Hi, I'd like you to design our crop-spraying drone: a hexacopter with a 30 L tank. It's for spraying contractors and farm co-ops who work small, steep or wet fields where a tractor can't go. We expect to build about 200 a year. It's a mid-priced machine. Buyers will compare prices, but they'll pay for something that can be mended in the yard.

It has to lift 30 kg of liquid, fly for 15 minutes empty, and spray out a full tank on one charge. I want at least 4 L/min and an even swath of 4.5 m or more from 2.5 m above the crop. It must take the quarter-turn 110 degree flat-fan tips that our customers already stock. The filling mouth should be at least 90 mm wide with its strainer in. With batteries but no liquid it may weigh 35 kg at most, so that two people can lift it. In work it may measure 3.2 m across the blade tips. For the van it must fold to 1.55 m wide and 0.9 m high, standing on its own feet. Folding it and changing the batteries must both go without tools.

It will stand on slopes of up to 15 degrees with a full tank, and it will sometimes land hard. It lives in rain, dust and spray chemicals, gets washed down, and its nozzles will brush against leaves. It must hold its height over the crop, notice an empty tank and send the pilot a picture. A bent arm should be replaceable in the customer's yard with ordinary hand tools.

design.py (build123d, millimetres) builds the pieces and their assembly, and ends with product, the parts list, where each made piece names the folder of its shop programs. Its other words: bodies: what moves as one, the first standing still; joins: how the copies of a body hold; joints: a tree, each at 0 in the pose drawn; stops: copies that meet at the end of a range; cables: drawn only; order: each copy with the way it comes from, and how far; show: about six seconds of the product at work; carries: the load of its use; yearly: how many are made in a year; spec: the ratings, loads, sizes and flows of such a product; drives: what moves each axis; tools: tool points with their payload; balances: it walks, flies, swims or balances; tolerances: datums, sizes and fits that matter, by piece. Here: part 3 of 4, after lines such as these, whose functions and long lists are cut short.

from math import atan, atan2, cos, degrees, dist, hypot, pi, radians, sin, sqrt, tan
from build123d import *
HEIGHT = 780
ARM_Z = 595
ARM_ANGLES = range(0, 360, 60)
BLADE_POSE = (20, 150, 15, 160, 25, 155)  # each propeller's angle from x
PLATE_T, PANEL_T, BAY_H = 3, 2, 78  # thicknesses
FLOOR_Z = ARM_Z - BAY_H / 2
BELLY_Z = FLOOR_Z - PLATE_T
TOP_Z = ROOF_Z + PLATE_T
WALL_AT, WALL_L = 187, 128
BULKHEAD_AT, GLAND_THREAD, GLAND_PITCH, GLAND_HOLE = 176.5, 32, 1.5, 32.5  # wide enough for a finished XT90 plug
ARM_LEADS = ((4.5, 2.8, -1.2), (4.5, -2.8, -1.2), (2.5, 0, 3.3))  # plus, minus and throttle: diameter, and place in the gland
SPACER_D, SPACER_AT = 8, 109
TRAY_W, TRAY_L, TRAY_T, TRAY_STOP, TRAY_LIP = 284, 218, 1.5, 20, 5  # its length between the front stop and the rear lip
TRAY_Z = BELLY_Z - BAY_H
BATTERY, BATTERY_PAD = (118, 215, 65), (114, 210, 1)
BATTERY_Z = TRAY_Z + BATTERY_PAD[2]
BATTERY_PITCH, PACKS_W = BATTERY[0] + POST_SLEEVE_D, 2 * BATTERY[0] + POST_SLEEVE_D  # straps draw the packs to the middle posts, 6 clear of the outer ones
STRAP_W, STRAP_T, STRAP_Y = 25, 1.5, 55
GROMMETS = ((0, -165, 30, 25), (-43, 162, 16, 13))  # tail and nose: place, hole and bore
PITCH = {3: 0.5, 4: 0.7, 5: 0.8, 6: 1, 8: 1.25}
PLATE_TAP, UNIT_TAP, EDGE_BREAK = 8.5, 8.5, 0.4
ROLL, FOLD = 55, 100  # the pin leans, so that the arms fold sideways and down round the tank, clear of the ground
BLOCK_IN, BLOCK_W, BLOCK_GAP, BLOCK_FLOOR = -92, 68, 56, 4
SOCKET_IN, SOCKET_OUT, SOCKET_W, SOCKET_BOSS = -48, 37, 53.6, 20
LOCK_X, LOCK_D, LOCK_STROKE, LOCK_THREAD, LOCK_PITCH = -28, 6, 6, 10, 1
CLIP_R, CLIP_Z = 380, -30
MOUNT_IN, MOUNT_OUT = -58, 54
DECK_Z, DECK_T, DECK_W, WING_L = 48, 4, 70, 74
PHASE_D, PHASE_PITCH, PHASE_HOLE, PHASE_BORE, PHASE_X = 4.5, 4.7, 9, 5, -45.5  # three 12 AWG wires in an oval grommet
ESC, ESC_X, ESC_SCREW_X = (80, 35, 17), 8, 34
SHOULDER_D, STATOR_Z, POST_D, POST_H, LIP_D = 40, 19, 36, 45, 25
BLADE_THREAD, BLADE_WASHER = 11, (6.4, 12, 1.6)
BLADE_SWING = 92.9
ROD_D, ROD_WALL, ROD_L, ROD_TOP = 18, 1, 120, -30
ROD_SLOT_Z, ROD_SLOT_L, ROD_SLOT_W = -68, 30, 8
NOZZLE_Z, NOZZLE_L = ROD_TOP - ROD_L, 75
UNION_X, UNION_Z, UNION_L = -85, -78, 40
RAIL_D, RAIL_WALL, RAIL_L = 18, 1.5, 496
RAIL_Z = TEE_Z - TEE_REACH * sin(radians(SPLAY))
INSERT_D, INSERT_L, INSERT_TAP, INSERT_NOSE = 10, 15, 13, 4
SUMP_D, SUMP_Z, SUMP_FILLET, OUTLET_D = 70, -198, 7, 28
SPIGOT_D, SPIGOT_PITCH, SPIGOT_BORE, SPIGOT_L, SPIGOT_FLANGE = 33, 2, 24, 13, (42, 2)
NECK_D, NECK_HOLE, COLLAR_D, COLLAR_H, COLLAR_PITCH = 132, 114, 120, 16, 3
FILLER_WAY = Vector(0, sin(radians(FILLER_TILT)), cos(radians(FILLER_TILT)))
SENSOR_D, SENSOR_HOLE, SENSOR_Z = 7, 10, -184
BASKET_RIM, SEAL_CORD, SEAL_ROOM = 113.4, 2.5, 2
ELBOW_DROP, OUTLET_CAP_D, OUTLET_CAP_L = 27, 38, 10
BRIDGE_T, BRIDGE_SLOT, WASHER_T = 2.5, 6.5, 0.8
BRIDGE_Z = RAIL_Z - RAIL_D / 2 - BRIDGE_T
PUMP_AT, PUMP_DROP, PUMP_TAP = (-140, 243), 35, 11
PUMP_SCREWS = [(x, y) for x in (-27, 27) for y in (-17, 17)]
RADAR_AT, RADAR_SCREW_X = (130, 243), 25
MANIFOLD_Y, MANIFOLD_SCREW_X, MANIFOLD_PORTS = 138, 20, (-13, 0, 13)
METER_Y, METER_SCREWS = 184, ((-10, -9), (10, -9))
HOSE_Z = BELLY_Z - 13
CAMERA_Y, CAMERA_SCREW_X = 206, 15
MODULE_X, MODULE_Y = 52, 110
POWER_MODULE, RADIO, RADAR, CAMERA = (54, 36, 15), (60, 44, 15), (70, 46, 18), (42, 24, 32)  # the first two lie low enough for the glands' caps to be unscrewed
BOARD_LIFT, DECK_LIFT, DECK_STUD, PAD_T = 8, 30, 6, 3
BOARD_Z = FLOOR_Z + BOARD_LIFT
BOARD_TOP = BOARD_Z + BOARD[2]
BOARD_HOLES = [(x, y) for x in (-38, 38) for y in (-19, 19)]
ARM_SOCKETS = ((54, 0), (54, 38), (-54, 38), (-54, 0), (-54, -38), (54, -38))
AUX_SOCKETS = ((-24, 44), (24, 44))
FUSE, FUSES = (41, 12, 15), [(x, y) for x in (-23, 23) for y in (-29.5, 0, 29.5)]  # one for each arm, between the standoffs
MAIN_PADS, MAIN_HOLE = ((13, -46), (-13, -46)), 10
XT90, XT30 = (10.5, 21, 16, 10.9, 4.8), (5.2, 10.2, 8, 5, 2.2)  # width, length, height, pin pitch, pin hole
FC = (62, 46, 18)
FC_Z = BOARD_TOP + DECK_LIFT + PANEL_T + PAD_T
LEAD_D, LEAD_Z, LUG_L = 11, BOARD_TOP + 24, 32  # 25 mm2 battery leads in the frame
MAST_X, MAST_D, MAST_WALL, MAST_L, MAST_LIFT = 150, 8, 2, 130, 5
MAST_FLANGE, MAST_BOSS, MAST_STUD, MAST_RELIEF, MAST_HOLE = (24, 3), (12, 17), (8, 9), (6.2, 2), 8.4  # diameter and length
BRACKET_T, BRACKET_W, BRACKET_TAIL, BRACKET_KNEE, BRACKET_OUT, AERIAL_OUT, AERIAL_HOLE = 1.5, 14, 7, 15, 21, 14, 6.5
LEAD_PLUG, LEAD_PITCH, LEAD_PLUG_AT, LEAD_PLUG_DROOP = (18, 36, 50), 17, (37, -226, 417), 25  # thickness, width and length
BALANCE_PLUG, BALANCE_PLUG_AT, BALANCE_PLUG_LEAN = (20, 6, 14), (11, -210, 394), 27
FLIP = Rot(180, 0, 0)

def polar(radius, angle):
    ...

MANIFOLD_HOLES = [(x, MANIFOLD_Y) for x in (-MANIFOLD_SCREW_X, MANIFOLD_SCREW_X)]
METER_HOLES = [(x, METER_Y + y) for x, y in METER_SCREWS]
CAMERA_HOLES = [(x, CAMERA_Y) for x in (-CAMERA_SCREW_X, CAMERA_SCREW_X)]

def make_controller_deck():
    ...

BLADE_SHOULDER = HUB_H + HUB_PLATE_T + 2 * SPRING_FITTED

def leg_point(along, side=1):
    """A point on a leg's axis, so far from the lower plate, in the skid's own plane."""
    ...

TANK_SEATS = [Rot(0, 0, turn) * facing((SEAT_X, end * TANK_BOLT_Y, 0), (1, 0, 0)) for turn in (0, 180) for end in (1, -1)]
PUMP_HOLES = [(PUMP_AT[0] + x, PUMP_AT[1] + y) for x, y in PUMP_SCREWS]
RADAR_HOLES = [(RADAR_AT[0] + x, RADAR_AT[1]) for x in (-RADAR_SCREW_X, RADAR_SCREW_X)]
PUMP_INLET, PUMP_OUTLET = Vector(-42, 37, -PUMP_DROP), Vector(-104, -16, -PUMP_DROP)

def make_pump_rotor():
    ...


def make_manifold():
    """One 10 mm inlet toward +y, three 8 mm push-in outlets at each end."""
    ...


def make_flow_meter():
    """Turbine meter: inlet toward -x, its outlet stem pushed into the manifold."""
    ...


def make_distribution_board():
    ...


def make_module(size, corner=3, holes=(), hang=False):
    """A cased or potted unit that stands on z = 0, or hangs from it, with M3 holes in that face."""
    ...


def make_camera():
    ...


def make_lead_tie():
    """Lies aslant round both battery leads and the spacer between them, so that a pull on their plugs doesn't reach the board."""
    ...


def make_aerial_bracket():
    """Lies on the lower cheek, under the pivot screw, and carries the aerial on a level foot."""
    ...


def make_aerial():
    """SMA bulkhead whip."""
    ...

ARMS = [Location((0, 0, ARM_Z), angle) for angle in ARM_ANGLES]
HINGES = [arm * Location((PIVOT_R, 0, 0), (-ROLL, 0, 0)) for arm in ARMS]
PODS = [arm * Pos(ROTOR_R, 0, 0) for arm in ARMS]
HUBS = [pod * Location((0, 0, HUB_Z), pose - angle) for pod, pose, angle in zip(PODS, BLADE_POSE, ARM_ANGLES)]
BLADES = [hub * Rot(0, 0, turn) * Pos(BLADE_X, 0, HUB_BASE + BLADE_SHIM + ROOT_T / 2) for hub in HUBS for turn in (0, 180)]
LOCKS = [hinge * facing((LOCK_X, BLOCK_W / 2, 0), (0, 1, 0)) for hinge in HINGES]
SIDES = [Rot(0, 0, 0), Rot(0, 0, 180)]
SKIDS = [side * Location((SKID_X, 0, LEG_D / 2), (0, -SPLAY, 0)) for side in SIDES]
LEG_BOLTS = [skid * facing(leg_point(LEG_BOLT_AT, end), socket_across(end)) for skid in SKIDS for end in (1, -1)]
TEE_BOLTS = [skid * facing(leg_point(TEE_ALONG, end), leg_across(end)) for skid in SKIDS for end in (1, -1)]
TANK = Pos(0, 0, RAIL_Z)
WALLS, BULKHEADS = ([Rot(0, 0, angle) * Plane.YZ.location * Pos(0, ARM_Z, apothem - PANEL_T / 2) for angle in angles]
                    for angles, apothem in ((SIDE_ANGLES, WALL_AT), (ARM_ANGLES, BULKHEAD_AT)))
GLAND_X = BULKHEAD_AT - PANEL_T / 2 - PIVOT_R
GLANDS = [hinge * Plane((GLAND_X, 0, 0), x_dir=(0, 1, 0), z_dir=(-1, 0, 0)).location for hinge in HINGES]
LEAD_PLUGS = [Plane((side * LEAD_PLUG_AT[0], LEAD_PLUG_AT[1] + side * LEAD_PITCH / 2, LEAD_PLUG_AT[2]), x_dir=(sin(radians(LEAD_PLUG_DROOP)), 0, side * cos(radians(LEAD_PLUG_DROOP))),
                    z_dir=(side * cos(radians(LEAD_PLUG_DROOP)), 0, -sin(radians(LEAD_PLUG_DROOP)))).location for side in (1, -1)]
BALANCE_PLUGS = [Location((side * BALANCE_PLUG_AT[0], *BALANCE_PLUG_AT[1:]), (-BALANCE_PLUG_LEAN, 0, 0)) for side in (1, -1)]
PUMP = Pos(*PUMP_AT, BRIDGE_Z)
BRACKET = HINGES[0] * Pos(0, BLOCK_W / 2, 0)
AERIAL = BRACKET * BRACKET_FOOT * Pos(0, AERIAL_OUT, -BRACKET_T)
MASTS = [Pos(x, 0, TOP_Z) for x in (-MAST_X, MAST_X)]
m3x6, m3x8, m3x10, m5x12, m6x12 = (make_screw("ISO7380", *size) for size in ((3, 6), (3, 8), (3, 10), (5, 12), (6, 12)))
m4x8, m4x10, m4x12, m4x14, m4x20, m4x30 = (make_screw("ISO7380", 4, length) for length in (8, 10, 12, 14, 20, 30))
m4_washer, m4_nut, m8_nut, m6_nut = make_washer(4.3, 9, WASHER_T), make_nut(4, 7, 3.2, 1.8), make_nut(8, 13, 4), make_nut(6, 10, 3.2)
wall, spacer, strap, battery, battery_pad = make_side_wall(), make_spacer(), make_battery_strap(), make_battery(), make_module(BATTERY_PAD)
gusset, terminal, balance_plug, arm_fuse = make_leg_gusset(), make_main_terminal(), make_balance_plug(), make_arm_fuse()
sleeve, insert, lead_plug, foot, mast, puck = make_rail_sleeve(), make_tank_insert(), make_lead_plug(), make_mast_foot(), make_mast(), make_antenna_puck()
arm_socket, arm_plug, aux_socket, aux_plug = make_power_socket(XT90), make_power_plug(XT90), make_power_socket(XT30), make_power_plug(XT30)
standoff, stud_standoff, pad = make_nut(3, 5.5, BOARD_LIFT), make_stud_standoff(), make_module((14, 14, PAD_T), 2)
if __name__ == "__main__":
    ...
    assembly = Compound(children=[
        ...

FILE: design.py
        PUMP * make_pump_rotor(),  # Pump rotor-1
        *[Pos(x, y, BRIDGE_Z + BRIDGE_T) * m4x12 for x, y in PUMP_HOLES],  # Pump screw, nylon patch
        Pos(*RADAR_AT, BRIDGE_Z) * make_module(RADAR, 5, [(-RADAR_SCREW_X, 0), (RADAR_SCREW_X, 0)], hang=True),  # Terrain radar-1
        Pos(0, MANIFOLD_Y, BELLY_Z) * make_manifold(),  # Manifold-1
        Pos(0, METER_Y, BELLY_Z) * make_flow_meter(),  # Flow meter-1
        Pos(0, CAMERA_Y, FLOOR_Z) * make_camera(),  # Camera-1
        *[Pos(x, y, BRIDGE_Z + BRIDGE_T) * m3x10 for x, y in RADAR_HOLES],  # Unit screw, nylon patch
        *[Pos(x, y, FLOOR_Z) * m3x10 for x, y in MANIFOLD_HOLES + METER_HOLES],  # Unit screw, nylon patch
        *[Pos(x, y, BELLY_Z) * FLIP * m3x10 for x, y in CAMERA_HOLES],  # Unit screw, nylon patch
        *[Pos(x, y, FLOOR_Z) * standoff for x, y in BOARD_HOLES],  # Board standoff
        *[Pos(x, y, BELLY_Z) * FLIP * m3x6 for x, y in BOARD_HOLES],  # Board screw, nylon patch
        *[Pos(x, y, BOARD_TOP + DECK_LIFT + PANEL_T) * m3x6 for x, y in BOARD_HOLES],  # Board screw, nylon patch
        Pos(0, 0, BOARD_Z) * make_distribution_board(),  # Distribution board-1
        *[Pos(x, y, BOARD_TOP) * terminal for x, y in MAIN_PADS],  # Main terminal
        *[Pos(x, y, BOARD_TOP) * arm_fuse for x, y in FUSES],  # Arm fuse
        Pos(0, -SPACER_AT, LEAD_Z) * make_lead_tie(),  # Lead tie-1
        *[Pos(x, y, BOARD_TOP) * arm_socket for x, y in ARM_SOCKETS],  # Arm power socket
        *[Pos(x, y, BOARD_TOP) * arm_plug for x, y in ARM_SOCKETS],  # Arm power plug
        *[Pos(x, y, BOARD_TOP) * aux_socket for x, y in AUX_SOCKETS],  # Auxiliary socket
        *[Pos(x, y, BOARD_TOP) * aux_plug for x, y in AUX_SOCKETS],  # Auxiliary plug
        *[Pos(x, y, BOARD_TOP) * stud_standoff for x, y in BOARD_HOLES],  # Deck standoff
        Pos(0, 0, BOARD_TOP + DECK_LIFT) * make_controller_deck(),  # Controller deck-1
        *[Pos(x, y, FC_Z - PAD_T) * pad for x in (-22, 22) for y in (-14, 14)],  # Damping pad
        Pos(0, 0, FC_Z) * make_module(FC),  # Flight controller-1
        Pos(-MODULE_X, MODULE_Y, FLOOR_Z) * make_module(POWER_MODULE),  # Power module-1
        Pos(MODULE_X, MODULE_Y, FLOOR_Z) * make_module(RADIO),  # Radio link-1
        *[place * foot for place in MASTS],  # Mast foot
        *[place * Pos(0, 0, -PLATE_T) * FLIP * m8_nut for place in MASTS],  # Mast nut, thread lock
        *[place * Pos(0, 0, MAST_LIFT) * mast for place in MASTS],  # Mast
        *[place * Pos(0, 0, HEIGHT - TOP_Z) * puck for place in MASTS],  # Antenna puck
        BRACKET * make_aerial_bracket(),  # Aerial bracket-1
        AERIAL * make_aerial(),  # Aerial-1
        AERIAL * Pos(0, 0, BRACKET_T) * m6_nut,  # Aerial nut, thread lock-1
        *[Pos(side * BATTERY_PITCH / 2, 0, TRAY_Z) * battery_pad for side in (-1, 1)],  # Battery pad
        *[Pos(side * BATTERY_PITCH / 2, 0, BATTERY_Z) * battery for side in (-1, 1)],  # Battery
        *[Pos(0, y, TRAY_Z - TRAY_T) * strap for y in (-STRAP_Y, STRAP_Y)],  # Battery strap
        *[place * lead_plug for place in LEAD_PLUGS],  # Battery plug
        *[place * balance_plug for place in BALANCE_PLUGS],  # Balance plug
    ])


# ---- The product
def at(place, x=0, y=0, z=0):
    return [round(v, 3) for v in (place * Pos(x, y, z)).position]


def toward(place, x, y, z):
    return [round(v, 5) for v in (place * Pos(x, y, z)).position - place.position]


def some(piece, first, last):
    return [f"{piece}-{n}" for n in range(first, last + 1)]


def share(piece, k, each=1):
    """The copies of a piece that belong to arm (or side) k."""
    return some(piece, k * each + 1, (k + 1) * each)


def blade_copy(j):
    return f"Propeller blade {('CCW', 'CW')[j // 2 % 2]}-{j // 4 * 2 + j % 2 + 1}"


def made(folder, material, finish, **more):
    return {"folder": folder, "material": material, "finish": finish, **more}


def bought(name, material, finish, grams, **more):
    return {"bought": name, "material": material, "finish": finish, "grams": grams, **more}


def thread(male, d, start, end, pitch=None):
    return {"male": male, "d": d, "pitch": pitch or PITCH[d], "from": list(start), "to": list(end)}


def tapped(size, holes, depth):
    return [thread(False, size, (x, y, 0), (x, y, depth)) for x, y in holes]


def put(copies, way=(0, 0, 1), travel=30, **more):
    return {"put": [copies] if isinstance(copies, str) else copies, "from": list(way), "travel": travel, **more}


def group(name, first, *steps):
    return {"group": name, "steps": [{"put": [first]}, *steps]}


def cable(d, finish, *stops, start=None, end=None):
    """A cable or hose through (body, point) stops; between its ends it follows the line of its neighbours."""
    points = [Vector(stop[1]) for stop in stops]
    legs = [(b - a).normalized() for a, b in zip(points, points[1:])]
    ways = [Vector(start or legs[0]), *(a + b for a, b in zip(legs, legs[1:])), Vector(end or legs[-1])]
    ways = [Vector(stop[2]) if len(stop) > 2 else way for stop, way in zip(stops, ways)]
    return {"d": d, "finish": finish, "through": [[stop[0], [round(v, 2) for v in p], [round(v, 3) for v in w.normalized()]] for stop, p, w in zip(stops, points, ways)]}


def parked(k, turns=0):
    """Rotor k with its hub across the arm, after so many turns. Neighbouring rotors turn opposite ways."""
    return {f"rotor {k + 1}": (ARM_ANGLES[k] + 270 - BLADE_POSE[k]) % 360 - 180 + turns * 360 * (1 - 2 * (k % 2))}


def blades(k, angle):
    """Both blades of rotor k, swung toward the frame."""
    return {f"blade {2 * k + 1}": angle, f"blade {2 * k + 2}": -angle}


def fixed(*points):
    return [("frame", point) for point in points]


def down_the_arm(k, lead):
    """A lead's way through its gland, over the pivot pin, along the tube and round its end into the controller.
    In the tube it lies in a set coil with 165 mm of slack, which pays out the 90 mm that folding takes and draws it back, clear of the heel."""
    (_, y, z), arm, outward, hinge = ARM_LEADS[lead], f"arm {k + 1}", toward(ARMS[k], 1, 0, 0), HINGES[k]
    end, inlet, bend, lane = ESC_X + ESC[0] / 2, DECK_Z - DECK_T - ESC[2] + 4, 14, y or -6.5
    radius, pitch, start = 16, 100, 100 + 7 * lead
    coil = [(arm, at(hinge, start + pitch * turn / 360, *polar(radius, 90 + turn)), toward(hinge, pitch, *polar(2 * pi * radius, 180 + turn))) for turn in range(0, 4 * 360 + 1, 90)]
    return [*[("frame", at(hinge, GLAND_X + x, y, z), outward) for x in (-24, 10)], *[(arm, at(hinge, x, y, z + 10), outward) for x in (SOCKET_IN, SOCKET_OUT)], *coil,
            (arm, at(hinge, start + 4 * pitch + 63, y, z + 10), outward), *[(arm, at(PODS[k], x, lane, inlet - 2 * bend), outward) for x in (MOUNT_IN, end)],
            (arm, at(PODS[k], end + bend, lane, inlet - bend), ABOVE), (arm, at(PODS[k], end, lane, inlet), toward(ARMS[k], -1, 0, 0))]


ALU, LAMINATE, STAINLESS = "aluminium 6061-T6", "phenolic laminate", "stainless steel 303"
ANODISED, CARBON, BLACK, RED = "#1d1e22 anodised", "#1b1c20 plastic", "black plastic", "#c0282e plastic"
PLUNGER = "spring index plunger M10 x 1, 6 mm pin, 6 mm stroke"
NOZZLE = "spray nozzle with diaphragm drip stop, quarter-turn cap and 110 degree flat-fan tip"
MOTOR_KIT = "frameless brushless outrunner motor 103 x 16, 36 slots, 42 poles of N42SH, 110 rpm/V, 48 V, sensorless"
PUMP_UNIT = "diaphragm pump with brushless motor and controller, 48 V 60 W, 8 L/min, 0.5 MPa, IP67"
ABOVE, BELOW, AFT = (0, 0, 1), (0, 0, -1), (0, -1, 0)
BLOCK_SCREW, EAR_SCREW, PIVOT_SCREW, MOUNT_SCREW, KEY_SCREW, ESC_SCREW, MOTOR_SCREW, END_SCREW, HUB_SCREW, ROD_SCREW, LEG_SCREW, GUSSET_SCREW = (
    f"{name} screw, thread lock" for name in ("Block", "Socket", "Pivot", "Mount", "Key", "Controller", "Motor", "Shaft", "Hub", "Rod", "Leg", "Gusset"))
SPACER_SCREW, TRAY_SCREW, TANK_BOLT, MAST_NUT, AERIAL_NUT = (f"{name}, thread lock" for name in ("Spacer screw", "Tray screw", "Tank bolt", "Mast nut", "Aerial nut"))
HATCH_SCREW, COVER_SCREW, UNIT_SCREW, PUMP_SCREW, BOARD_SCREW = (f"{name} screw, nylon patch" for name in ("Hatch", "Cover", "Unit", "Pump", "Board"))  # often undone, or beside plastics

pieces = {
    "Lower plate": made("lower_plate", LAMINATE, CARBON),
    "Upper plate": made("upper_plate", LAMINATE, CARBON),
    "Hatch": made("hatch", LAMINATE, CARBON),
    "Side wall": made("side_wall", LAMINATE, CARBON),
    "Bulkhead": made("bulkhead", LAMINATE, CARBON),
    "Hatch gasket": made("hatch_gasket", "foam", "black foam"),  # closed-cell EPDM sponge
    "Battery tray": made("battery_tray", "aluminium 5052-H32", ANODISED),
    "Controller deck": made("controller_deck", LAMINATE, CARBON),
    "Spacer": made("spacer", ALU, ANODISED),
    "Hinge block": made("hinge_block", ALU, ANODISED),
    "Root socket": made("root_socket", ALU, ANODISED),
    "Pivot pin": made("pivot_pin", "stainless steel 420", "stainless steel"),
    "Arm tube": made("arm_tube", "aluminium 7075-T6", ANODISED),
    "Motor mount": made("motor_mount", ALU, ANODISED),
    "Lamp cover": made("lamp_cover", "PC", "#34343c plastic"),
    "Tunnel plug": made("tunnel_plug", "rubber EPDM", "black rubber"),
    "Stator carrier": made("stator_carrier", ALU, ANODISED),
    "Rotor bell": made("rotor_bell", ALU, ANODISED),
    "Rotor yoke": made("rotor_yoke", "mild steel S235", "black paint"),
    "Rotor shaft": made("rotor_shaft", STAINLESS, "stainless steel"),
    "Bearing spacer": made("bearing_spacer", ALU, "aluminium"),
    "Propeller hub": made("propeller_hub", "aluminium 7075-T6", ANODISED),
    "Hub plate": made("hub_plate", "aluminium 7075-T6", ANODISED),
    "Hub cap": made("hub_cap", ALU, ANODISED),
    "Rod socket": made("rod_socket", ALU, ANODISED),
    "Drop rod": made("drop_rod", ALU, ANODISED),
    "Skid": made("skid", ALU, ANODISED),
    "Leg socket": made("leg_socket", ALU, ANODISED),
    "Leg gusset": made("leg_gusset", ALU, ANODISED),
    "Tee clamp right": made("tee_clamp_right", "PA12", BLACK),
    "Tee clamp left": made("tee_clamp_left", "PA12", BLACK),
    "Tank rail": made("tank_rail", ALU, ANODISED),
    "Rail sleeve": made("rail_sleeve", "stainless steel 304", "stainless steel"),
    "Tank": made("tank", "HDPE", "#e9e7e4 plastic"),  # a sun-proof moulding grade
    "Pump plate": made("pump_plate", ALU, ANODISED),
    "Mast foot": made("mast_foot", ALU, ANODISED),
    "Mast": made("mast", "aluminium 7075-T6", ANODISED),
    "Aerial bracket": made("aerial_bracket", "aluminium 5052-H32", ANODISED),
    "Distribution board": made("distribution_board", "FR4", "green"),
    "Motor stator": bought(MOTOR_KIT, "steel", "copper", 430),
    "Rotor magnets": bought(MOTOR_KIT, "NdFeB", "nickel", 100),

    "Motor controller": bought("potted motor controller (ESC) 14S 80 A, 120 A peak", "aluminium", BLACK, 110, threads=tapped(3, [(-ESC_SCREW_X, 0), (ESC_SCREW_X, 0)], -7)),
    "Arm lamp": bought("LED navigation lamp module 5 V 0.5 W", "PC", "white plastic", 1),
    "Bearing outer ring": {"bought": "BEARING 6001"},  # sealed on both sides, clearance C3
    "Bearing inner ring": {"bought": "BEARING 6001"},
    "Rotor shim": bought("shim ring 12 x 17 x 1", "stainless steel", "stainless steel", 1),
    "Shaft washer": bought("heavy washer DIN 7349 M6, 6.4 x 17 x 3", "stainless steel", "stainless steel", 4.6),
    "Propeller blade CCW": bought("folding propeller blade 34 x 11 inch, counter-clockwise", "carbon-filled nylon", "#2a2b30 plastic", 95),
    "Propeller blade CW": bought("folding propeller blade 34 x 11 inch, clockwise", "carbon-filled nylon", "#2a2b30 plastic", 95),
    "Blade washer": bought("PTFE thrust washer 8 x 24 x 0.5", "PTFE", "white plastic", 0.4),
    "Blade bolt": bought("low-head shoulder screw 8 x 20, M6 x 11, A4-80", "stainless steel", "stainless steel", 13,
                         threads=[thread(True, 6, (0, 0, -BLADE_SHOULDER), (0, 0, -BLADE_SHOULDER - BLADE_THREAD))]),
    "Blade nut": {"bought": "ISO7040 M6", "finish": "stainless steel"},
    # These press the hub plate onto the blade, so that a folded blade stays put
    "Blade spring": bought("disc spring DIN 2093 B 16 x 8.2 x 0.6", "stainless steel 301", "stainless steel", 0.7, flexible=True),
    "Blade strap": bought("hook-and-loop strap 20 x 600", "fabric", "black fabric", 7),
    # The plunger's spring is inside it and left off, and its body is set with thread lock
    "Lock body": bought(PLUNGER, "stainless steel", "stainless steel", 7, threads=[thread(True, LOCK_THREAD, (0, 0, 0), (0, 0, (BLOCK_GAP - BLOCK_W) / 2), LOCK_PITCH)]),
    "Lock plunger": bought(PLUNGER, "stainless steel", BLACK, 7),
    # The pivot screw is set 0.4 past touch, so that the springs draw the lugs onto the washers: 5.5 N m of friction, against 8.3 N m from the arm's weight at most
    "Pivot washer": bought("fibre friction washer 8 x 20 x 1.2", LAMINATE, BLACK, 0.4),
    "Pivot spring": bought("disc spring 20 x 8.2 x 0.8", "stainless steel 301", "stainless steel", 1.6, flexible=True),
    "Pin washer": bought("heavy washer DIN 7349 M5, 5.3 x 15 x 2", "stainless steel", "stainless steel", 2.4),
    "Tube bush": bought("ribbed cable bush for 45 mm tube", "TPE", BLACK, 3),
    "Hose clip": bought("hose clip for 45 mm tube and 8 mm hose", "PA6", BLACK, 2),
    "Nozzle body": bought(NOZZLE, "PA6-GF30", BLACK, 24),
    "Nozzle cap": bought(NOZZLE, "acetal", "#1f8f62 plastic", 8),
    "Nozzle tip": bought(NOZZLE, "acetal", "#1f8f62 plastic", 2),
    "Hose union": bought("push-in reducing union 8 to 6 mm", "acetal", BLACK, 6),  # hangs on its two hoses; counted with the arm
    "Rail plug": bought("ribbed tube end plug 18 x 1.5", "TPE", BLACK, 1),
    "Tank insert": bought("knurled heat-set insert M4, 10 x 15", "brass", "brass", 8, threads=tapped(4, [(0, 0)], -INSERT_TAP)),
    "Filler basket": bought("filler strainer basket 110 mm, 30 mesh", "PP", BLACK, 35),
    "Filler collar": bought("spin-weld threaded tank neck 120 mm", "HDPE", "#e9e7e4 plastic", 30, threads=[thread(True, COLLAR_D, (0, 0, COLLAR_H), (0, 0, 0), COLLAR_PITCH)]),
    "Filler cap": bought("tank cap 120 mm with one-way breather valve", "PP", BLACK, 50, threads=[thread(False, COLLAR_D, (0, 0, 0), (0, 0, -14), COLLAR_PITCH)]),
    "Cap seal": {"bought": "ORING 114x2.5", "material": "rubber FKM"},
    "Outlet spigot": bought("spin-weld tank spigot M33 x 2", "HDPE", "#e9e7e4 plastic", 6.5,
                            threads=[thread(True, SPIGOT_D, (0, 0, -SPIGOT_L), (0, 0, -SPIGOT_FLANGE[1]), SPIGOT_PITCH)]),
    "Outlet strainer": bought("tank outlet strainer 23 x 52, 50 mesh", "PP", BLACK, 6),
    "Outlet elbow": bought("outlet cap M33 x 2 with swivel push-in elbow for 12 mm hose", "acetal", BLACK, 18,
                           threads=[thread(False, SPIGOT_D, (0, 0, OUTLET_CAP_L - SPIGOT_L), (0, 0, -SPIGOT_L - SEAL_ROOM), SPIGOT_PITCH)]),
    "Outlet seal": {"bought": "ORING 27x2.5", "material": "rubber FKM"},
    "Level sensor": bought("optical liquid level sensor 5 V, barbed 7 mm stem", "PPSU", BLACK, 7),
    "Sensor grommet": bought("tank sealing grommet 10 x 7", "rubber FKM", "black rubber", 1),
    "Pump body": bought(PUMP_UNIT, "PP-GF30", BLACK, 545, threads=tapped(4, PUMP_SCREWS, -PUMP_TAP)),
    "Pump rotor": bought(PUMP_UNIT, "steel", "steel", 140),
    "Manifold": bought("push-in hose manifold, 10 mm to 6 x 8 mm", "acetal", BLACK, 45, threads=tapped(3, [(-MANIFOLD_SCREW_X, 0), (MANIFOLD_SCREW_X, 0)], -UNIT_TAP)),
    "Flow meter": bought("turbine flow meter 5 V, 0.3 to 10 L/min", "acetal", BLACK, 30, threads=tapped(3, METER_SCREWS, -UNIT_TAP)),
    "Terrain radar": bought("terrain radar 24 GHz, 12 V 1.5 W, IP67", "PC", BLACK, 80, threads=tapped(3, [(-RADAR_SCREW_X, 0), (RADAR_SCREW_X, 0)], -UNIT_TAP)),
    "Camera": bought("camera 1080p, 12 V 2 W, IP67", "aluminium", BLACK, 50, threads=tapped(3, [(-CAMERA_SCREW_X, 0), (CAMERA_SCREW_X, 0)], UNIT_TAP)),
    "Flight controller": bought("flight controller with IMU and barometer, 5 V 3 W", "aluminium", "dark grey paint", 70),
    "Power module": bought("power module 18 to 60 V in, 5 V 3 A and 12 V 2 A out", "aluminium", "dark grey paint", 40),
    "Radio link": bought("radio receiver and video link 2.4 GHz, 12 V 3 W", "aluminium", "dark grey paint", 55),
    "Damping pad": bought("self-adhesive damping pad 14 x 14 x 3", "foam", "grey foam", 0.2),
    "Antenna puck": bought("GNSS antenna with receiver and compass, 5 V", "ASA", "#3a3a42 plastic", 30),
    "Aerial": bought("whip aerial 2.4 GHz, SMA bulkhead", "TPU", BLACK, 9, threads=[thread(True, 6, (0, 0, 0), (0, 0, 7))]),  # M6 stands for SMA's 1/4-36
    AERIAL_NUT: {"bought": "ISO4035 M6"},
    "Battery": bought("lithium polymer battery 6S 22.8 V 32 Ah with balance lead and thermistor", "pouch cells", "#17181c plastic", 3500),
    "Battery pad": bought("anti-slip battery pad 114 x 210 x 1", "rubber EPDM", "black rubber", 26),
    "Post sleeve": bought("silicone sleeving 8 x 1, cut to 76", "rubber silicone", "black rubber", 2.5),
    "Battery strap": bought("hook-and-loop battery strap 25 mm", "fabric", "black fabric", 14),
    "Battery plug": bought("keyed two-pole anti-spark connector pair, 300 A, 600 A for 10 s", "PA6", RED, 80),  # both halves as one piece, which hangs on its leads
    "Balance plug": bought("balance plug for a 6S pack, with dust cap", "PA6", "white plastic", 2),
    "Main terminal": bought("solder-in power terminal M8, 350 A, 700 A for 10 s, with 25 mm2 lug and boot", "brass", BLACK, 55),
    "Arm fuse": bought("bolt-down fuse 80 A, 58 V, on two solder-in posts", "brass", BLACK, 15),
    "Lead tie": bought("cable tie 4.8 mm", "PA6", BLACK, 1),
    "Arm power socket": bought("XT90 socket, 90 A", "PA6", "yellow plastic", 7),
    "Arm power plug": bought("XT90 plug, 90 A", "PA6", "yellow plastic", 8),
    "Auxiliary socket": bought("XT30 socket, 15 A", "PA6", "yellow plastic", 1),
    "Auxiliary plug": bought("XT30 plug, 15 A", "PA6", "yellow plastic", 1),
    # Tail and nose grommet are filled with silicone sealant round their leads
    "Tail grommet": bought("cable grommet 30 x 25", "rubber EPDM", "black rubber", 2.5),
    "Nose grommet": bought("cable grommet 16 x 13", "rubber EPDM", "black rubber", 1),
    "Wall grommet": bought("cable grommet 8 x 2.5", "rubber EPDM", "black rubber", 0.5),
    "Blind grommet": bought("blind grommet 8", "rubber EPDM", "black rubber", 0.5),
    "Phase grommet": bought("oval cable grommet 9 x 18", "rubber silicone", "black rubber", 0.9),
    "Cable gland": bought("cable gland M32 x 1.5, 25 mm clear, with slit three-hole insert", "PA6", BLACK, 30, threads=[thread(True, GLAND_THREAD, (0, 0, 0), (0, 0, -10), GLAND_PITCH)]),
    "Gland nut": bought("gland lock nut M32 x 1.5", "PA6", BLACK, 5, threads=[thread(False, GLAND_THREAD, (0, 0, 0), (0, 0, 6), GLAND_PITCH)]),
    "Hatch stop": bought("spacer ring 4.3 x 8 x 2", "aluminium", "aluminium", 0.2),
    "Board standoff": bought("hexagon standoff M3 x 8, female", "aluminium", "aluminium", 0.4, threads=tapped(3, [(0, 0)], BOARD_LIFT)),
    "Deck standoff": bought("hexagon standoff M3 x 30, male to female", "aluminium", "aluminium", 2,
                            threads=[thread(True, 3, (0, 0, 0), (0, 0, -DECK_STUD)), thread(False, 3, (0, 0, DECK_LIFT), (0, 0, DECK_LIFT - 8))]),
    MAST_NUT: {"bought": "ISO4035 M8"},
    "Lock nut": {"bought": "ISO10511 M4", "finish": "stainless steel"},
    **{name: {"bought": size, "finish": "stainless steel"} for size, names in {
        "ISO7380 M3x6": [BOARD_SCREW], "ISO7380 M3x8": [ESC_SCREW, COVER_SCREW], "ISO7380 M3x10": [UNIT_SCREW], "ISO4762 M3x16": [ROD_SCREW],
        "ISO7380 M4x8": [TRAY_SCREW], "ISO7380 M4x10": [BLOCK_SCREW, SPACER_SCREW, LEG_SCREW, MOTOR_SCREW, KEY_SCREW], "ISO7380 M4x12": [PUMP_SCREW], "ISO7380 M4x14": [HATCH_SCREW],
        "ISO7380 M4x20": [EAR_SCREW, MOUNT_SCREW, GUSSET_SCREW], "ISO7380 M4x30": ["Plate bolt", TANK_BOLT, HUB_SCREW], "ISO4762 M4x35": ["Cross bolt"],
        "ISO7380 M5x12": [PIVOT_SCREW], "ISO7380 M6x12": [END_SCREW], "ISO7089 M4": ["Plate washer", "Tank washer"], "ISO7089 M6": ["Blade nut washer"]}.items() for name in names},
}

bodies = {"frame": ["Lower plate-1"], "pump rotor": ["Pump rotor-1"]}
joints = [{"name": "pump", "type": "hinge", "on": "frame", "moves": "pump rotor", "at": at(PUMP, z=-PUMP_DROP), "axis": [1, 0, 0]}]
drives = [{"joint": "pump", "by": ["Pump body-1", "Pump rotor-1"], "rated": 0.13, "peak": 0.3, "speed": 27000, "brake": False}]
stops, cables, arm_steps, propeller_steps = [], [], [], []
ON_BOARD = [*some("Arm power socket", 1, 6), *some("Auxiliary socket", 1, 2), *some("Main terminal", 1, 2), *some("Arm fuse", 1, 6)]
WALL_GROMMETS = some("Wall grommet", 1, 2) + some("Blind grommet", 1, 4)
joins = [
    *[[copy, "Tank-1", "press"] for copy in some("Tank insert", 1, 4)],
    ["Sensor grommet-1", "Tank-1", "press"], ["Level sensor-1", "Sensor grommet-1", "press"],
    ["Filler collar-1", "Tank-1", "weld"], ["Outlet spigot-1", "Tank-1", "weld"],  # spin welds, with no filler
    *[[f"Rail plug-{n + 1}", f"Tank rail-{n // 2 + 1}", "press"] for n in range(4)],
    ["Tail grommet-1", "Lower plate-1", "snap"], ["Nose grommet-1", "Lower plate-1", "snap"],
    *[[copy, wall, "snap"] for copy, wall in zip(WALL_GROMMETS, some("Side wall", 1, 6))],
    # Walls and bulkheads are bedded in polyurethane adhesive sealant, which also fills their slots and the seams between them
    *[[copy, plate, "glue"] for copy in some("Side wall", 1, 6) + some("Bulkhead", 1, 6) for plate in ("Lower plate-1", "Upper plate-1")],
    *[[f"Post sleeve-{n}", f"Spacer-{n + 6}", "press"] for n in range(1, 7)],  # stretched over the post
    *[[copy, "Distribution board-1", "solder"] for copy in ON_BOARD], ["Lead tie-1", "Spacer-5", "tie"],
    *[[f"{kind} plug-{n}", f"{kind} socket-{n}", "press"] for kind, count in (("Arm power", 6), ("Auxiliary", 2)) for n in range(1, count + 1)],  # sprung contacts hold them
    *[[copy, other, "glue"] for copy in some("Damping pad", 1, 4) for other in ("Controller deck-1", "Flight controller-1")],
    ["Power module-1", "Lower plate-1", "glue"], ["Radio link-1", "Lower plate-1", "glue"],  # foam tape
    *[[f"Mast-{n}", f"{other}-{n}", "glue"] for n in (1, 2) for other in ("Mast foot", "Antenna puck")],
    *[[copy, "Battery tray-1", "glue"] for copy in some("Battery pad", 1, 2)],
    *[[strap, other, "tie"] for strap in some("Battery strap", 1, 2) for other in some("Battery", 1, 2)],
]

for k, (arm_at, hinge_at, pod_at, hub_at) in enumerate(zip(ARMS, HINGES, PODS, HUBS)):
    n = k + 1
    arm, outward, inward = f"arm {n}", toward(arm_at, 1, 0, 0), toward(arm_at, -1, 0, 0)
    across, back = toward(hinge_at, 0, 1, 0), toward(hinge_at, 0, -1, 0)
    outer_rings, inner_rings = share("Bearing outer ring", k, 2), share("Bearing inner ring", k, 2)
    bodies[f"lock {n}"] = [f"Lock plunger-{n}"]
    bodies[arm] = [
        *[f"{piece}-{n}" for piece in ("Root socket", "Arm tube", "Tube bush", "Hose clip", "Blade strap", "Motor mount", KEY_SCREW, "Motor controller", "Arm lamp", "Lamp cover", "Tunnel plug",
                                       "Phase grommet", "Stator carrier", "Motor stator", "Rod socket", "Drop rod", "Nozzle body", "Nozzle cap", "Nozzle tip", "Hose union")],
        *[copy for piece in (EAR_SCREW, MOUNT_SCREW, ESC_SCREW, COVER_SCREW, ROD_SCREW) for copy in share(piece, k, 2)], *share(MOTOR_SCREW, k, 4), *outer_rings]
    bodies[f"rotor {n}"] = [
        *[f"{piece}-{n}" for piece in ("Rotor bell", "Rotor shaft", "Rotor shim", "Bearing spacer", "Shaft washer", END_SCREW, "Rotor yoke", "Rotor magnets", "Propeller hub", "Hub plate", "Hub cap")],
        *[copy for piece in ("Blade bolt", "Blade nut washer", "Blade nut") for copy in share(piece, k, 2)],
        *[copy for piece in (HUB_SCREW, "Blade spring", "Blade washer") for copy in share(piece, k, 4)], *inner_rings]
    joints += [
        {"name": f"lock {n}", "type": "slide", "on": "frame", "moves": f"lock {n}", "at": at(LOCKS[k]), "axis": across, "range": [0, LOCK_STROKE], "holds_by": [f"Lock body-{n}", f"Lock plunger-{n}"]},
        # The lock drops in by itself at both ends, and the pivot's friction brakes the arm between them. In flight, lift presses the heel onto the cradle.
        {"name": f"fold {n}", "type": "hinge", "on": "frame", "moves": arm, "at": at(hinge_at), "axis": across, "range": [0, FOLD],
         "after": {f"lock {n}": LOCK_STROKE, **parked(k), **blades(k, 90)}, "holds_by": [f"Lock plunger-{n}", f"Root socket-{n}"]},
        {"name": f"rotor {n}", "type": "hinge", "on": arm, "moves": f"rotor {n}", "at": at(hub_at), "axis": [0, 0, 1]}]
    stops += [{"joint": f"fold {n}", "at": end, "between": [f"Root socket-{n}", f"Hinge block-{n}"]} for end in (0, FOLD)]
    stops += [{"joint": f"lock {n}", "at": end, "between": [f"Lock plunger-{n}", f"Lock body-{n}"]} for end in (0, LOCK_STROKE)]
    drives.append({"joint": f"rotor {n}", "by": [f"Motor stator-{n}", f"Rotor magnets-{n}"], "rated": 4.5, "peak": 9, "speed": 27000, "brake": False})
    for j in (2 * k, 2 * k + 1):
        bodies[f"blade {j + 1}"] = [blade_copy(j)]
        joints.append({"name": f"blade {j + 1}", "type": "hinge", "on": f"rotor {n}", "moves": f"blade {j + 1}", "at": at(BLADES[j]), "axis": [0, 0, 1],
                       "range": [-BLADE_SWING, BLADE_SWING], "holds_by": [f"Blade washer-{2 * j + 2}", blade_copy(j)]})
        stops += [{"joint": f"blade {j + 1}", "at": end, "between": [blade_copy(j), f"Propeller hub-{n}"]} for end in (-BLADE_SWING, BLADE_SWING)]
    joins += [
        *[[f"{piece}-{n}", f"Arm tube-{n}", "clamp"] for piece in ("Root socket", "Motor mount", "Hose clip")],
        *[[ring, f"Stator carrier-{n}", "press"] for ring in outer_rings],
        *[[f"{a}-{n}", f"{b}-{n}", how] for a, b, how in (
            ("Motor stator", "Stator carrier", "glue"), ("Rotor yoke", "Rotor bell", "glue"), ("Rotor magnets", "Rotor yoke", "glue"), ("Rotor shaft", "Rotor bell", "press"),
            ("Blade strap", "Arm tube", "tie"), ("Arm lamp", "Motor controller", "glue"), ("Tunnel plug", "Motor mount", "press"),
            ("Tube bush", "Arm tube", "press"), ("Phase grommet", "Motor mount", "snap"), ("Drop rod", "Rod socket", "glue"), ("Nozzle body", "Drop rod", "glue"))]]
    arm_steps += [
        group(f"bell {n}", f"Rotor bell-{n}", put(f"Rotor shaft-{n}", ABOVE, 65), put(f"Rotor yoke-{n}", BELOW, 60), put(f"Rotor magnets-{n}", BELOW, 45), put(f"Rotor shim-{n}", BELOW, 55)),
        group(f"motor {n}", f"Stator carrier-{n}", put([outer_rings[0], inner_rings[0]], BELOW, 15), put(f"Bearing spacer-{n}", ABOVE, 40), put([outer_rings[1], inner_rings[1]], ABOVE, 15),
              put(f"Motor stator-{n}", ABOVE, 40), put(f"@bell {n}", ABOVE, 60), put(f"Shaft washer-{n}", BELOW, 10), put(f"{END_SCREW}-{n}", BELOW, 20)),
        group(f"controller {n}", f"Motor controller-{n}", put(f"Arm lamp-{n}", outward, 10)),
        group(f"pod {n}", f"Motor mount-{n}", put(f"@controller {n}", outward, 110), put(share(ESC_SCREW, k, 2), ABOVE, 12), put(f"Phase grommet-{n}", ABOVE, 10),
              put(f"@motor {n}", ABOVE, 15), put(share(MOTOR_SCREW, k, 4), BELOW, 90), put(f"Tunnel plug-{n}", inward, 10),
              put(f"Rod socket-{n}", BELOW, 10), put(share(ROD_SCREW, k, 2), BELOW, 35), put(f"Drop rod-{n}", BELOW, 30), put([f"Nozzle {part}-{n}" for part in ("body", "cap", "tip")], BELOW, 20)),
        group(arm, f"Arm tube-{n}", put(f"Hose clip-{n}", inward, 190), put(f"Root socket-{n}", inward, 80), put(share(EAR_SCREW, k, 2), across, 25), put(f"Tube bush-{n}", inward, 12),
              put(f"@pod {n}", outward, 125), put(f"{KEY_SCREW}-{n}", toward(arm_at, 0, -1, 0), 14), put(share(MOUNT_SCREW, k, 2), BELOW, 25),
              put(f"Lamp cover-{n}", outward, 10), put(share(COVER_SCREW, k, 2), outward, 12), put(f"Hose union-{n}", BELOW, 20), {"put": [f"Blade strap-{n}"], "in_place": "wound"}),
        group(f"pin {n}", f"Pivot pin-{n}", *[put(spring, across, 75) for spring in share("Pivot spring", k, 2)[::-1]]),
        put(f"@{arm}", outward, 90), put(share("Pivot washer", k, 2), toward(hinge_at, 0, 0, 1), 70), put(f"@pin {n}", back, 75),
        *([put("Aerial bracket-1", across, 10)] if k == 0 else []),
        put(f"Pin washer-{n}", across, 10), put(f"{PIVOT_SCREW}-{n}", across, 15), put([f"Lock body-{n}", f"Lock plunger-{n}"], across, 20)]
    washers, springs = share("Blade washer", k, 4), share("Blade spring", k, 4)
    propeller_steps += [
        group(f"propeller {n}", f"Propeller hub-{n}", put(washers[::2]), put([blade_copy(2 * k), blade_copy(2 * k + 1)]), put(washers[1::2]), put(f"Hub plate-{n}"),
              put(springs[::2]), put(springs[1::2]), put(share("Blade bolt", k, 2), ABOVE, 35), put(share("Blade nut washer", k, 2), BELOW, 15), put(share("Blade nut", k, 2), BELOW, 15)),
        put(f"@propeller {n}"), put(f"Hub cap-{n}"), put(share(HUB_SCREW, k, 4), ABOVE, 35)]

    # Two 12 AWG leads and the throttle lead cross the bay to the gland, which takes every pull. Their finished plugs pass through it
    (x, y), side = ARM_SOCKETS[k], 1 if ARM_SOCKETS[k][0] > 0 else -1
    way = (Vector(at(GLANDS[k], z=50)[:2]) - Vector(x, y)).normalized()
    for lead, (pole, finish) in enumerate(((1, RED), (-1, "black rubber"))):
        plug, bend = Vector(x, y + pole * XT90[3] / 2, BOARD_TOP + 2 * XT90[2]), 15 if pole * y >= 0 else 21
        cables.append(cable(ARM_LEADS[lead][0], finish, ("frame", plug), ("frame", plug + way * bend + (0, 0, bend), way), *down_the_arm(k, lead), start=ABOVE))
    port = Vector(side * FC[0] / 2, y / 2 if y else -14 * side, FC_Z + 8)
    cables.append(cable(ARM_LEADS[2][0], "white plastic", ("frame", port), ("frame", (side * 68, y or port.Y, port.Z), way), *down_the_arm(k, 2), start=(side, 0, 0)))

    # Three 12 AWG phase wires leave the controller's inner end, and rise through their grommet to the windings
    start, under_deck = ESC_X - ESC[0] / 2, DECK_Z - DECK_T
    cables += [cable(PHASE_D, "black rubber", (arm, at(pod_at, start, lane, under_deck + PHASE_X - start)), (arm, at(pod_at, PHASE_X, lane, under_deck), ABOVE),
                     (arm, at(pod_at, PHASE_X, lane, DECK_Z + STATOR_Z - 5)), start=inward) for lane in (-PHASE_PITCH, 0, PHASE_PITCH)]

    # Spray hose: round the battery bay, under the hinge, through its clip to the union, then into the drop rod.
    # Socket, rod, nozzle body and their short hose are changed as one spare; cap and tip come off by hand
    port, lane = {0: (1, ((104, 134, 541), (145, 101, 541), (164, 45, 541))), 1: (2, ((82, 160, 540),)),
                  -1: (0, ((100, 123, 532), (144, 97, 527), (148, 50, 527), (148, -70, 527), (141, -112, 527), (135, -160, 530)))}[(y > 0) - (y < 0)]
    cables.append(cable(8, "clear", ("frame", (side * 24, MANIFOLD_Y + MANIFOLD_PORTS[port], HOSE_Z)), ("frame", (side * 42, MANIFOLD_Y + MANIFOLD_PORTS[port], HOSE_Z), (side, 0, 0)),
                        *fixed(*[(side * a, b, c) for a, b, c in lane]), ("frame", at(arm_at, 238 if y >= 0 else 275, 0, -53), outward), (arm, at(arm_at, CLIP_R, 0, CLIP_Z), outward),
                        (arm, at(arm_at, 500, 0, -50)), (arm, at(arm_at, 700, 0, -80)), (arm, at(pod_at, UNION_X - UNION_L, 0, UNION_Z), outward), (arm, at(pod_at, UNION_X - 3, 0, UNION_Z)), start=(side, 0, 0), end=outward))
    cables.append(cable(6, "clear", (arm, at(pod_at, UNION_X + 3, 0, UNION_Z)), (arm, at(pod_at, UNION_X + 35, 0, UNION_Z), outward), (arm, at(pod_at, -8, 0, ROD_TOP + ROD_SLOT_Z), toward(pod_at, 0.6, 0, -0.8)),
                        (arm, at(pod_at, 0, 0, NOZZLE_Z + 24), BELOW), (arm, at(pod_at, 0, 0, NOZZLE_Z)), start=outward, end=BELOW))


def pole(k, lane, *along):
    """Stops in battery plug k, so far along it toward the pack's half; lane 0 is the pole of the series link."""
    y = (1 - 2 * lane) * (2 * k - 1) * LEAD_PITCH / 2
    return [("frame", Vector(at(LEAD_PLUGS[k], z=z)) + (0, y, 0), toward(LEAD_PLUGS[k], 0, 0, 1)) for z in along]


def backward(stops):
    return [(body, point, -Vector(way)) for body, point, way in stops[::-1]]


def out_of_the_tail(k):
    """The way of a lead from terminal k past its tie, down through the tail grommet and into the plug on the other side."""
    (x, y), side, tail, bend = MAIN_PADS[k], 1 - 2 * k, GROMMETS[0][1], 3 * LEAD_D
    return [*[("frame", (x, y - LUG_L + depth, LEAD_Z), AFT) for depth in (12, 0)], ("frame", (side * (SPACER_D + LEAD_D) / 2, -SPACER_AT, LEAD_Z), AFT),
            ("frame", (side * 6.5, tail + bend, LEAD_Z), AFT), *[("frame", (side * 6, tail, z), BELOW) for z in (LEAD_Z - bend, BELLY_Z - 4)],
            ("frame", (side * 25, -196 + 12 * k, 490), (0, -0.8 + 0.3 * k, -1)), *pole(1 - k, 1, -LEAD_PLUG[2] / 2, 0)]


def to_the_pack(k, lane):
    """The way of a lead from battery plug k round to its pack."""
    side, bend = 1 - 2 * k, 36 if lane != k else 44
    stops = pole(k, lane, 0, LEAD_PLUG[2] / 2)
    centre = stops[-1][1] + Vector(side * sin(radians(LEAD_PLUG_DROOP)), 0, cos(radians(LEAD_PLUG_DROOP))) * bend
    curl = [("frame", centre + (side * sin(turn) * bend, 0, -cos(turn) * bend), (side * cos(turn), 0, sin(turn))) for turn in (pi / 6, pi / 2)]
    return [*stops, *curl, ("frame", (side * 2.4 * bend, BATTERY_Y, TRAY_Z + 38), (0, 1, 0))]


def down_the_nose(lane, side, ahead=0):
    """The way of a lead from the nose grommet down the tank's shoulder, beside the filler."""
    x, y = GROMMETS[1][0] + lane, GROMMETS[1][1] + ahead
    cross = [(0, y + lane, 512)] if side > 0 else []
    return [("frame", (x, y - 22, FLOOR_Z + 24)), ("frame", (x, y, FLOOR_Z), BELOW), ("frame", (x, y, BELLY_Z - 16), BELOW),
            *fixed(*cross, (side * 84 + lane, 186, 470), (side * 84 + lane, 232, 370), (side * 50 + lane, 246, 300))]


BATTERY_Y = -BATTERY[1] / 2
PLUG_TOP = BOARD_TOP + 2 * XT30[2]
cables += [
    # Battery leads, 25 mm2: each pack has one keyed plug with both its poles, and the link that puts the packs in series belongs to the machine
    *[cable(LEAD_D, RED, *out_of_the_tail(k), start=AFT) for k in (0, 1)],
    cable(LEAD_D, RED, *backward(pole(0, 0, -LEAD_PLUG[2] / 2, 0)), *pole(1, 0, -LEAD_PLUG[2] / 2, 0)),
    *[cable(LEAD_D, "black rubber", *to_the_pack(k, lane)) for k in (0, 1) for lane in (0, 1)],
    # Each pack's balance lead hangs free, for the charger
    *[cable(3, "black rubber", *fixed((side * 48, BATTERY_Y, TRAY_Z + 20), (side * 44, -160, 484), (side * 20, -184, 444)),
            *[("frame", at(place, z=z), toward(place, 0, 0, -1)) for z in (0, 2 - BALANCE_PLUG[2])], start=AFT) for place, side in zip(BALANCE_PLUGS, (1, -1))],
    # Suction and pressure hoses
    cable(12, "white plastic", *[("frame", (x, 0, RAIL_Z + SUMP_Z - ELBOW_DROP), (1, 0, 0)) for x in (12, 40)], *fixed((125, 14, 76), (203, 90, 146), (130, 188, 206), (0, 256, 232)),
          *[("frame", at(PUMP, *(PUMP_INLET + (x, 0, 0))), (-1, 0, 0)) for x in (90, -10)]),
    cable(10, "clear", *[("frame", at(PUMP, *(PUMP_OUTLET + (x, 0, 0))), (-1, 0, 0)) for x in (10, -8)], *fixed((-300, 196, 280), (-304, 142, 360), (-262, 104, 452), (-200, 104, 492), (-140, 140, 505)),
          *[("frame", (x, METER_Y, HOSE_Z), (1, 0, 0)) for x in (-62, -24)]),
    # Pump power and speed, radar, level sensor and flow meter
    cable(5, "black rubber", ("frame", (*AUX_SOCKETS[1], PLUG_TOP)), ("frame", (13, 60, PLUG_TOP + 19), (-0.6, 0.8, 0)), *fixed((-30, 115, 594)), *down_the_nose(3.5, -1), *fixed((-54, 246, 268)), ("frame", at(PUMP, 50, 0, -PUMP_DROP)), start=ABOVE, end=(-1, 0, 0)),
    cable(2.5, "white plastic", ("frame", (-8, FC[1] / 2, FC_Z + 8)), *fixed((-26, 80, 606)), *down_the_nose(-0.5, -1), *fixed((-58, 249, 276)), ("frame", at(PUMP, 50, 6, -PUMP_DROP + 12)), start=(0, 1, 0), end=(-1, 0, 0)),
    cable(3, "black rubber", ("frame", (-12, FC[1] / 2, FC_Z + 8)), *fixed((-30, 80, 606)), *down_the_nose(-1, 1, -4), *fixed((56, 246, 278)), ("frame", (RADAR_AT[0] - RADAR[0] / 2, RADAR_AT[1], BRIDGE_Z - 10)), start=(0, 1, 0), end=(1, 0, 0)),
    cable(3, "black rubber", ("frame", (-16, FC[1] / 2, FC_Z + 8)), *fixed((-34, 80, 606)), *down_the_nose(-4, -1), *fixed((-46, 244, 270), (-30, 205, 228), (-12, 150, 180), (0, 90, 124)),
          ("frame", at(TANK, 0, SUMP_D / 2 + 14, SENSOR_Z)), start=(0, 1, 0), end=(0, -1, 0)),
    cable(2.5, "black rubber", ("frame", (-20, FC[1] / 2, FC_Z + 8)), *fixed((-38, 80, 606), (-43, 140, 580)), *[("frame", (GROMMETS[1][0], GROMMETS[1][1] + 4.5, z), BELOW) for z in (FLOOR_Z, BELLY_Z - 10)],
          *fixed((-34, 168, 530), (-14, 174, 532)), start=(0, 1, 0)),
    # Power module, radio link, camera, aerial and the two satellite receivers
    cable(4, RED, ("frame", (*AUX_SOCKETS[0], PLUG_TOP)), ("frame", (-34, 54, PLUG_TOP + 14), (-1, 1, 0)), *fixed((-48, 73, 577), (-MODULE_X, MODULE_Y - POWER_MODULE[1] / 2, FLOOR_Z + 8)), start=ABOVE, end=(0, 1, 0)),
    cable(3, "black rubber", *fixed((-MODULE_X + 14, MODULE_Y - 8, FLOOR_Z + POWER_MODULE[2]), (-18, 72, 608), (-2, FC[1] / 2, FC_Z + 10)), start=ABOVE, end=(0, -1, 0)),
    cable(3, RED, *fixed((POWER_MODULE[0] / 2 - MODULE_X, MODULE_Y + 14, FLOOR_Z + 8), (MODULE_X - RADIO[0] / 2, MODULE_Y + 14, FLOOR_Z + 8))),
    cable(2.5, "white plastic", *fixed((MODULE_X - 14, MODULE_Y - 8, FLOOR_Z + RADIO[2]), (22, 72, 608), (8, FC[1] / 2, FC_Z + 10)), start=ABOVE, end=(0, -1, 0)),
    cable(2.5, "black rubber", ("frame", (0, CAMERA_Y, FLOOR_Z + CAMERA[2])), ("frame", (0, CAMERA_Y - 8, FLOOR_Z + CAMERA[2] + 8), AFT), *[("frame", (0, WALL_AT + y, ARM_Z), AFT) for y in (2, -8)],
          *fixed((MODULE_X - 14, MODULE_Y + 14, FLOOR_Z + RADIO[2])), start=ABOVE, end=BELOW),
    cable(2.5, "black rubber", ("frame", (MODULE_X + RADIO[0] / 2, MODULE_Y - 14, FLOOR_Z + 10)), *[("frame", (*polar(WALL_AT + r, 30), ARM_Z), (*polar(1, 30), 0)) for r in (-14, 12)],
          *fixed((235, 74, 590)), ("frame", at(AERIAL, z=7)), start=(1, 0, 0), end=BELOW),
    *[cable(3, "black rubber", ("frame", at(place, z=MAST_LIFT + MAST_L)), ("frame", at(place, z=-MAST_STUD[1]), BELOW), ("frame", (side * MAST_X, 12, 615), (0, 1, 0)),
            ("frame", (side * (MAST_X - 10), 22, 615), (-side, 0, 0)), ("frame", (side * 70, 17, 614)), ("frame", (side * FC[0] / 2, 12, FC_Z + 13)), start=BELOW, end=(-side, 0, 0)) for place, side in zip(MASTS, (-1, 1))],
]

order = [
    {"put": ["Tank-1"]}, *[put(f"Tank insert-{j + 1}", toward(seat, 0, 0, 1), 20) for j, seat in enumerate(TANK_SEATS)], put("Sensor grommet-1", (0, 1, 0), 12), put("Level sensor-1", (0, 1, 0), 20),
    put("Outlet spigot-1", BELOW, 10), put("Outlet strainer-1", BELOW, 60), put("Outlet seal-1", BELOW, 20), put("Outlet elbow-1", BELOW, 20), put("Filler collar-1", FILLER_WAY, 10), put("Filler basket-1", FILLER_WAY, 80),
    put("Cap seal-1", FILLER_WAY, 10), put("Filler cap-1", FILLER_WAY, 20),
]
for k, skid_at in enumerate(SKIDS):
    steps = []
    for e, end in enumerate((1, -1)):
        j, up = 2 * k + e, toward(skid_at, *(leg_point(0, end) - leg_point(1, end)))
        steps += [put(f"Tee clamp {('right', 'left')[e]}-{k + 1}", up, 290), put(f"Cross bolt-{j + 5}", toward(TEE_BOLTS[j], 0, 0, 1), 40), put(f"Lock nut-{j + 5}", toward(TEE_BOLTS[j], 0, 0, -1), 10),
                  put(f"Leg socket-{j + 1}", up, 40), put(f"Cross bolt-{j + 1}", toward(LEG_BOLTS[j], 0, 0, 1), 40), put(f"Lock nut-{j + 1}", toward(LEG_BOLTS[j], 0, 0, -1), 10)]
    order += [group(f"skid {k + 1}", f"Skid-{k + 1}", *steps, put(f"Tank rail-{k + 1}", (0, 1, 0), RAIL_L + 10), put(some("Cross bolt", 2 * k + 9, 2 * k + 10), BELOW, 40), put(some("Lock nut", 2 * k + 9, 2 * k + 10), ABOVE, 10),
                    *[put(f"Rail plug-{2 * k + e + 1}", toward(SIDES[k], 0, end, 0), 12) for e, end in enumerate((1, -1))],
                    put(share("Rail sleeve", k, 2), toward(SIDES[k], 1, 0, 0), 22), put(some("Rail sleeve", 7 - 2 * k, 8 - 2 * k), BELOW, 22)),
              put(f"@skid {k + 1}", toward(SIDES[k], 1, 0, 0), 120), *[put(share(piece, k, 2), toward(SIDES[k], 1, 0, 0), 35) for piece in ("Tank washer", TANK_BOLT)]]
order += [
    group("pump", "Pump plate-1", put(["Pump body-1", "Pump rotor-1"], BELOW, 10), put(some(PUMP_SCREW, 1, 4), ABOVE, 12), put("Terrain radar-1", BELOW, 10), put(some(UNIT_SCREW, 1, 2), ABOVE, 12)),
    put("@pump", BELOW, 60), put(some("Plate washer", 1, 4), BELOW, 10), put(some("Plate bolt", 1, 4), BELOW, 35),
    *[{"put": some(piece, first + 2 * j, first + 2 * j + 1), "path": [[0, 0, 10], [out, 0, 0]]} for piece, first in (("Plate washer", 5), ("Lock nut", 13)) for j, out in enumerate((-60, 60))],
    group("board", "Distribution board-1", put(ON_BOARD, ABOVE, 10)),
    group("frame", "Lower plate-1", put(["Tail grommet-1", "Nose grommet-1"], BELOW, 10), put(some("Hinge block", 1, 6), ABOVE, 10), put(some(BLOCK_SCREW, 1, 36), BELOW, 14),
          put(some("Spacer", 1, 6), ABOVE, 10), put(some(SPACER_SCREW, 1, 6), BELOW, 14), put(some("Board standoff", 1, 4), ABOVE, 10), put(some(BOARD_SCREW, 1, 4), BELOW, 10),
          put("Manifold-1", BELOW, 10), put("Flow meter-1", (0, 1, 0), 12), put(some(UNIT_SCREW, 3, 6), ABOVE, 12), put("Camera-1", ABOVE, 10), put(some(UNIT_SCREW, 7, 8), BELOW, 12),
          put(some("Spacer", 7, 12), BELOW, 10), put(some(SPACER_SCREW, 7, 12), ABOVE, 14), put(some("Post sleeve", 1, 6), BELOW, 85),
          group("tray", "Battery tray-1", put(some("Battery pad", 1, 2))), put("@tray", BELOW, 30), put(some(TRAY_SCREW, 1, 6), BELOW, 14),
          put("@board", ABOVE, 90), {"put": ["Lead tie-1"], "in_place": "tied"}, put(some("Deck standoff", 1, 4), ABOVE, 10), put("Controller deck-1", ABOVE, 10), put(some(BOARD_SCREW, 5, 8), ABOVE, 10),
          put(some("Damping pad", 1, 4), ABOVE, 10), put(["Flight controller-1", "Power module-1", "Radio link-1"], ABOVE, 90)),
    put("@frame", ABOVE, 60), put(some(LEG_SCREW, 1, 8), ABOVE, 14), put(some("Leg gusset", 1, 4), ABOVE, 10), put(some(GUSSET_SCREW, 1, 8), ABOVE, 25),
    put(some("Side wall", 1, 6), ABOVE, 90), put(some("Bulkhead", 1, 6), ABOVE, 90), *[put(copy, toward(place, 0, 0, -1), 8) for copy, place in zip(WALL_GROMMETS, WALLS)],
    *[put(f"{piece}-{k + 1}", toward(place, 0, 0, way), 14) for k, place in enumerate(GLANDS) for piece, way in (("Cable gland", 1), ("Gland nut", -1))],
    group("roof", "Upper plate-1", put(some("Mast foot", 1, 2), ABOVE, 15), put(some(MAST_NUT, 1, 2), BELOW, 12), put(some("Mast", 1, 2), ABOVE, 20), put(some("Antenna puck", 1, 2), ABOVE, 20)),
    put("@roof", ABOVE, 20), put(some(BLOCK_SCREW, 37, 72) + some(LEG_SCREW, 9, 12), ABOVE, 14),
    *arm_steps, put("Aerial-1", BELOW, 12), put(f"{AERIAL_NUT}-1", ABOVE, 10),
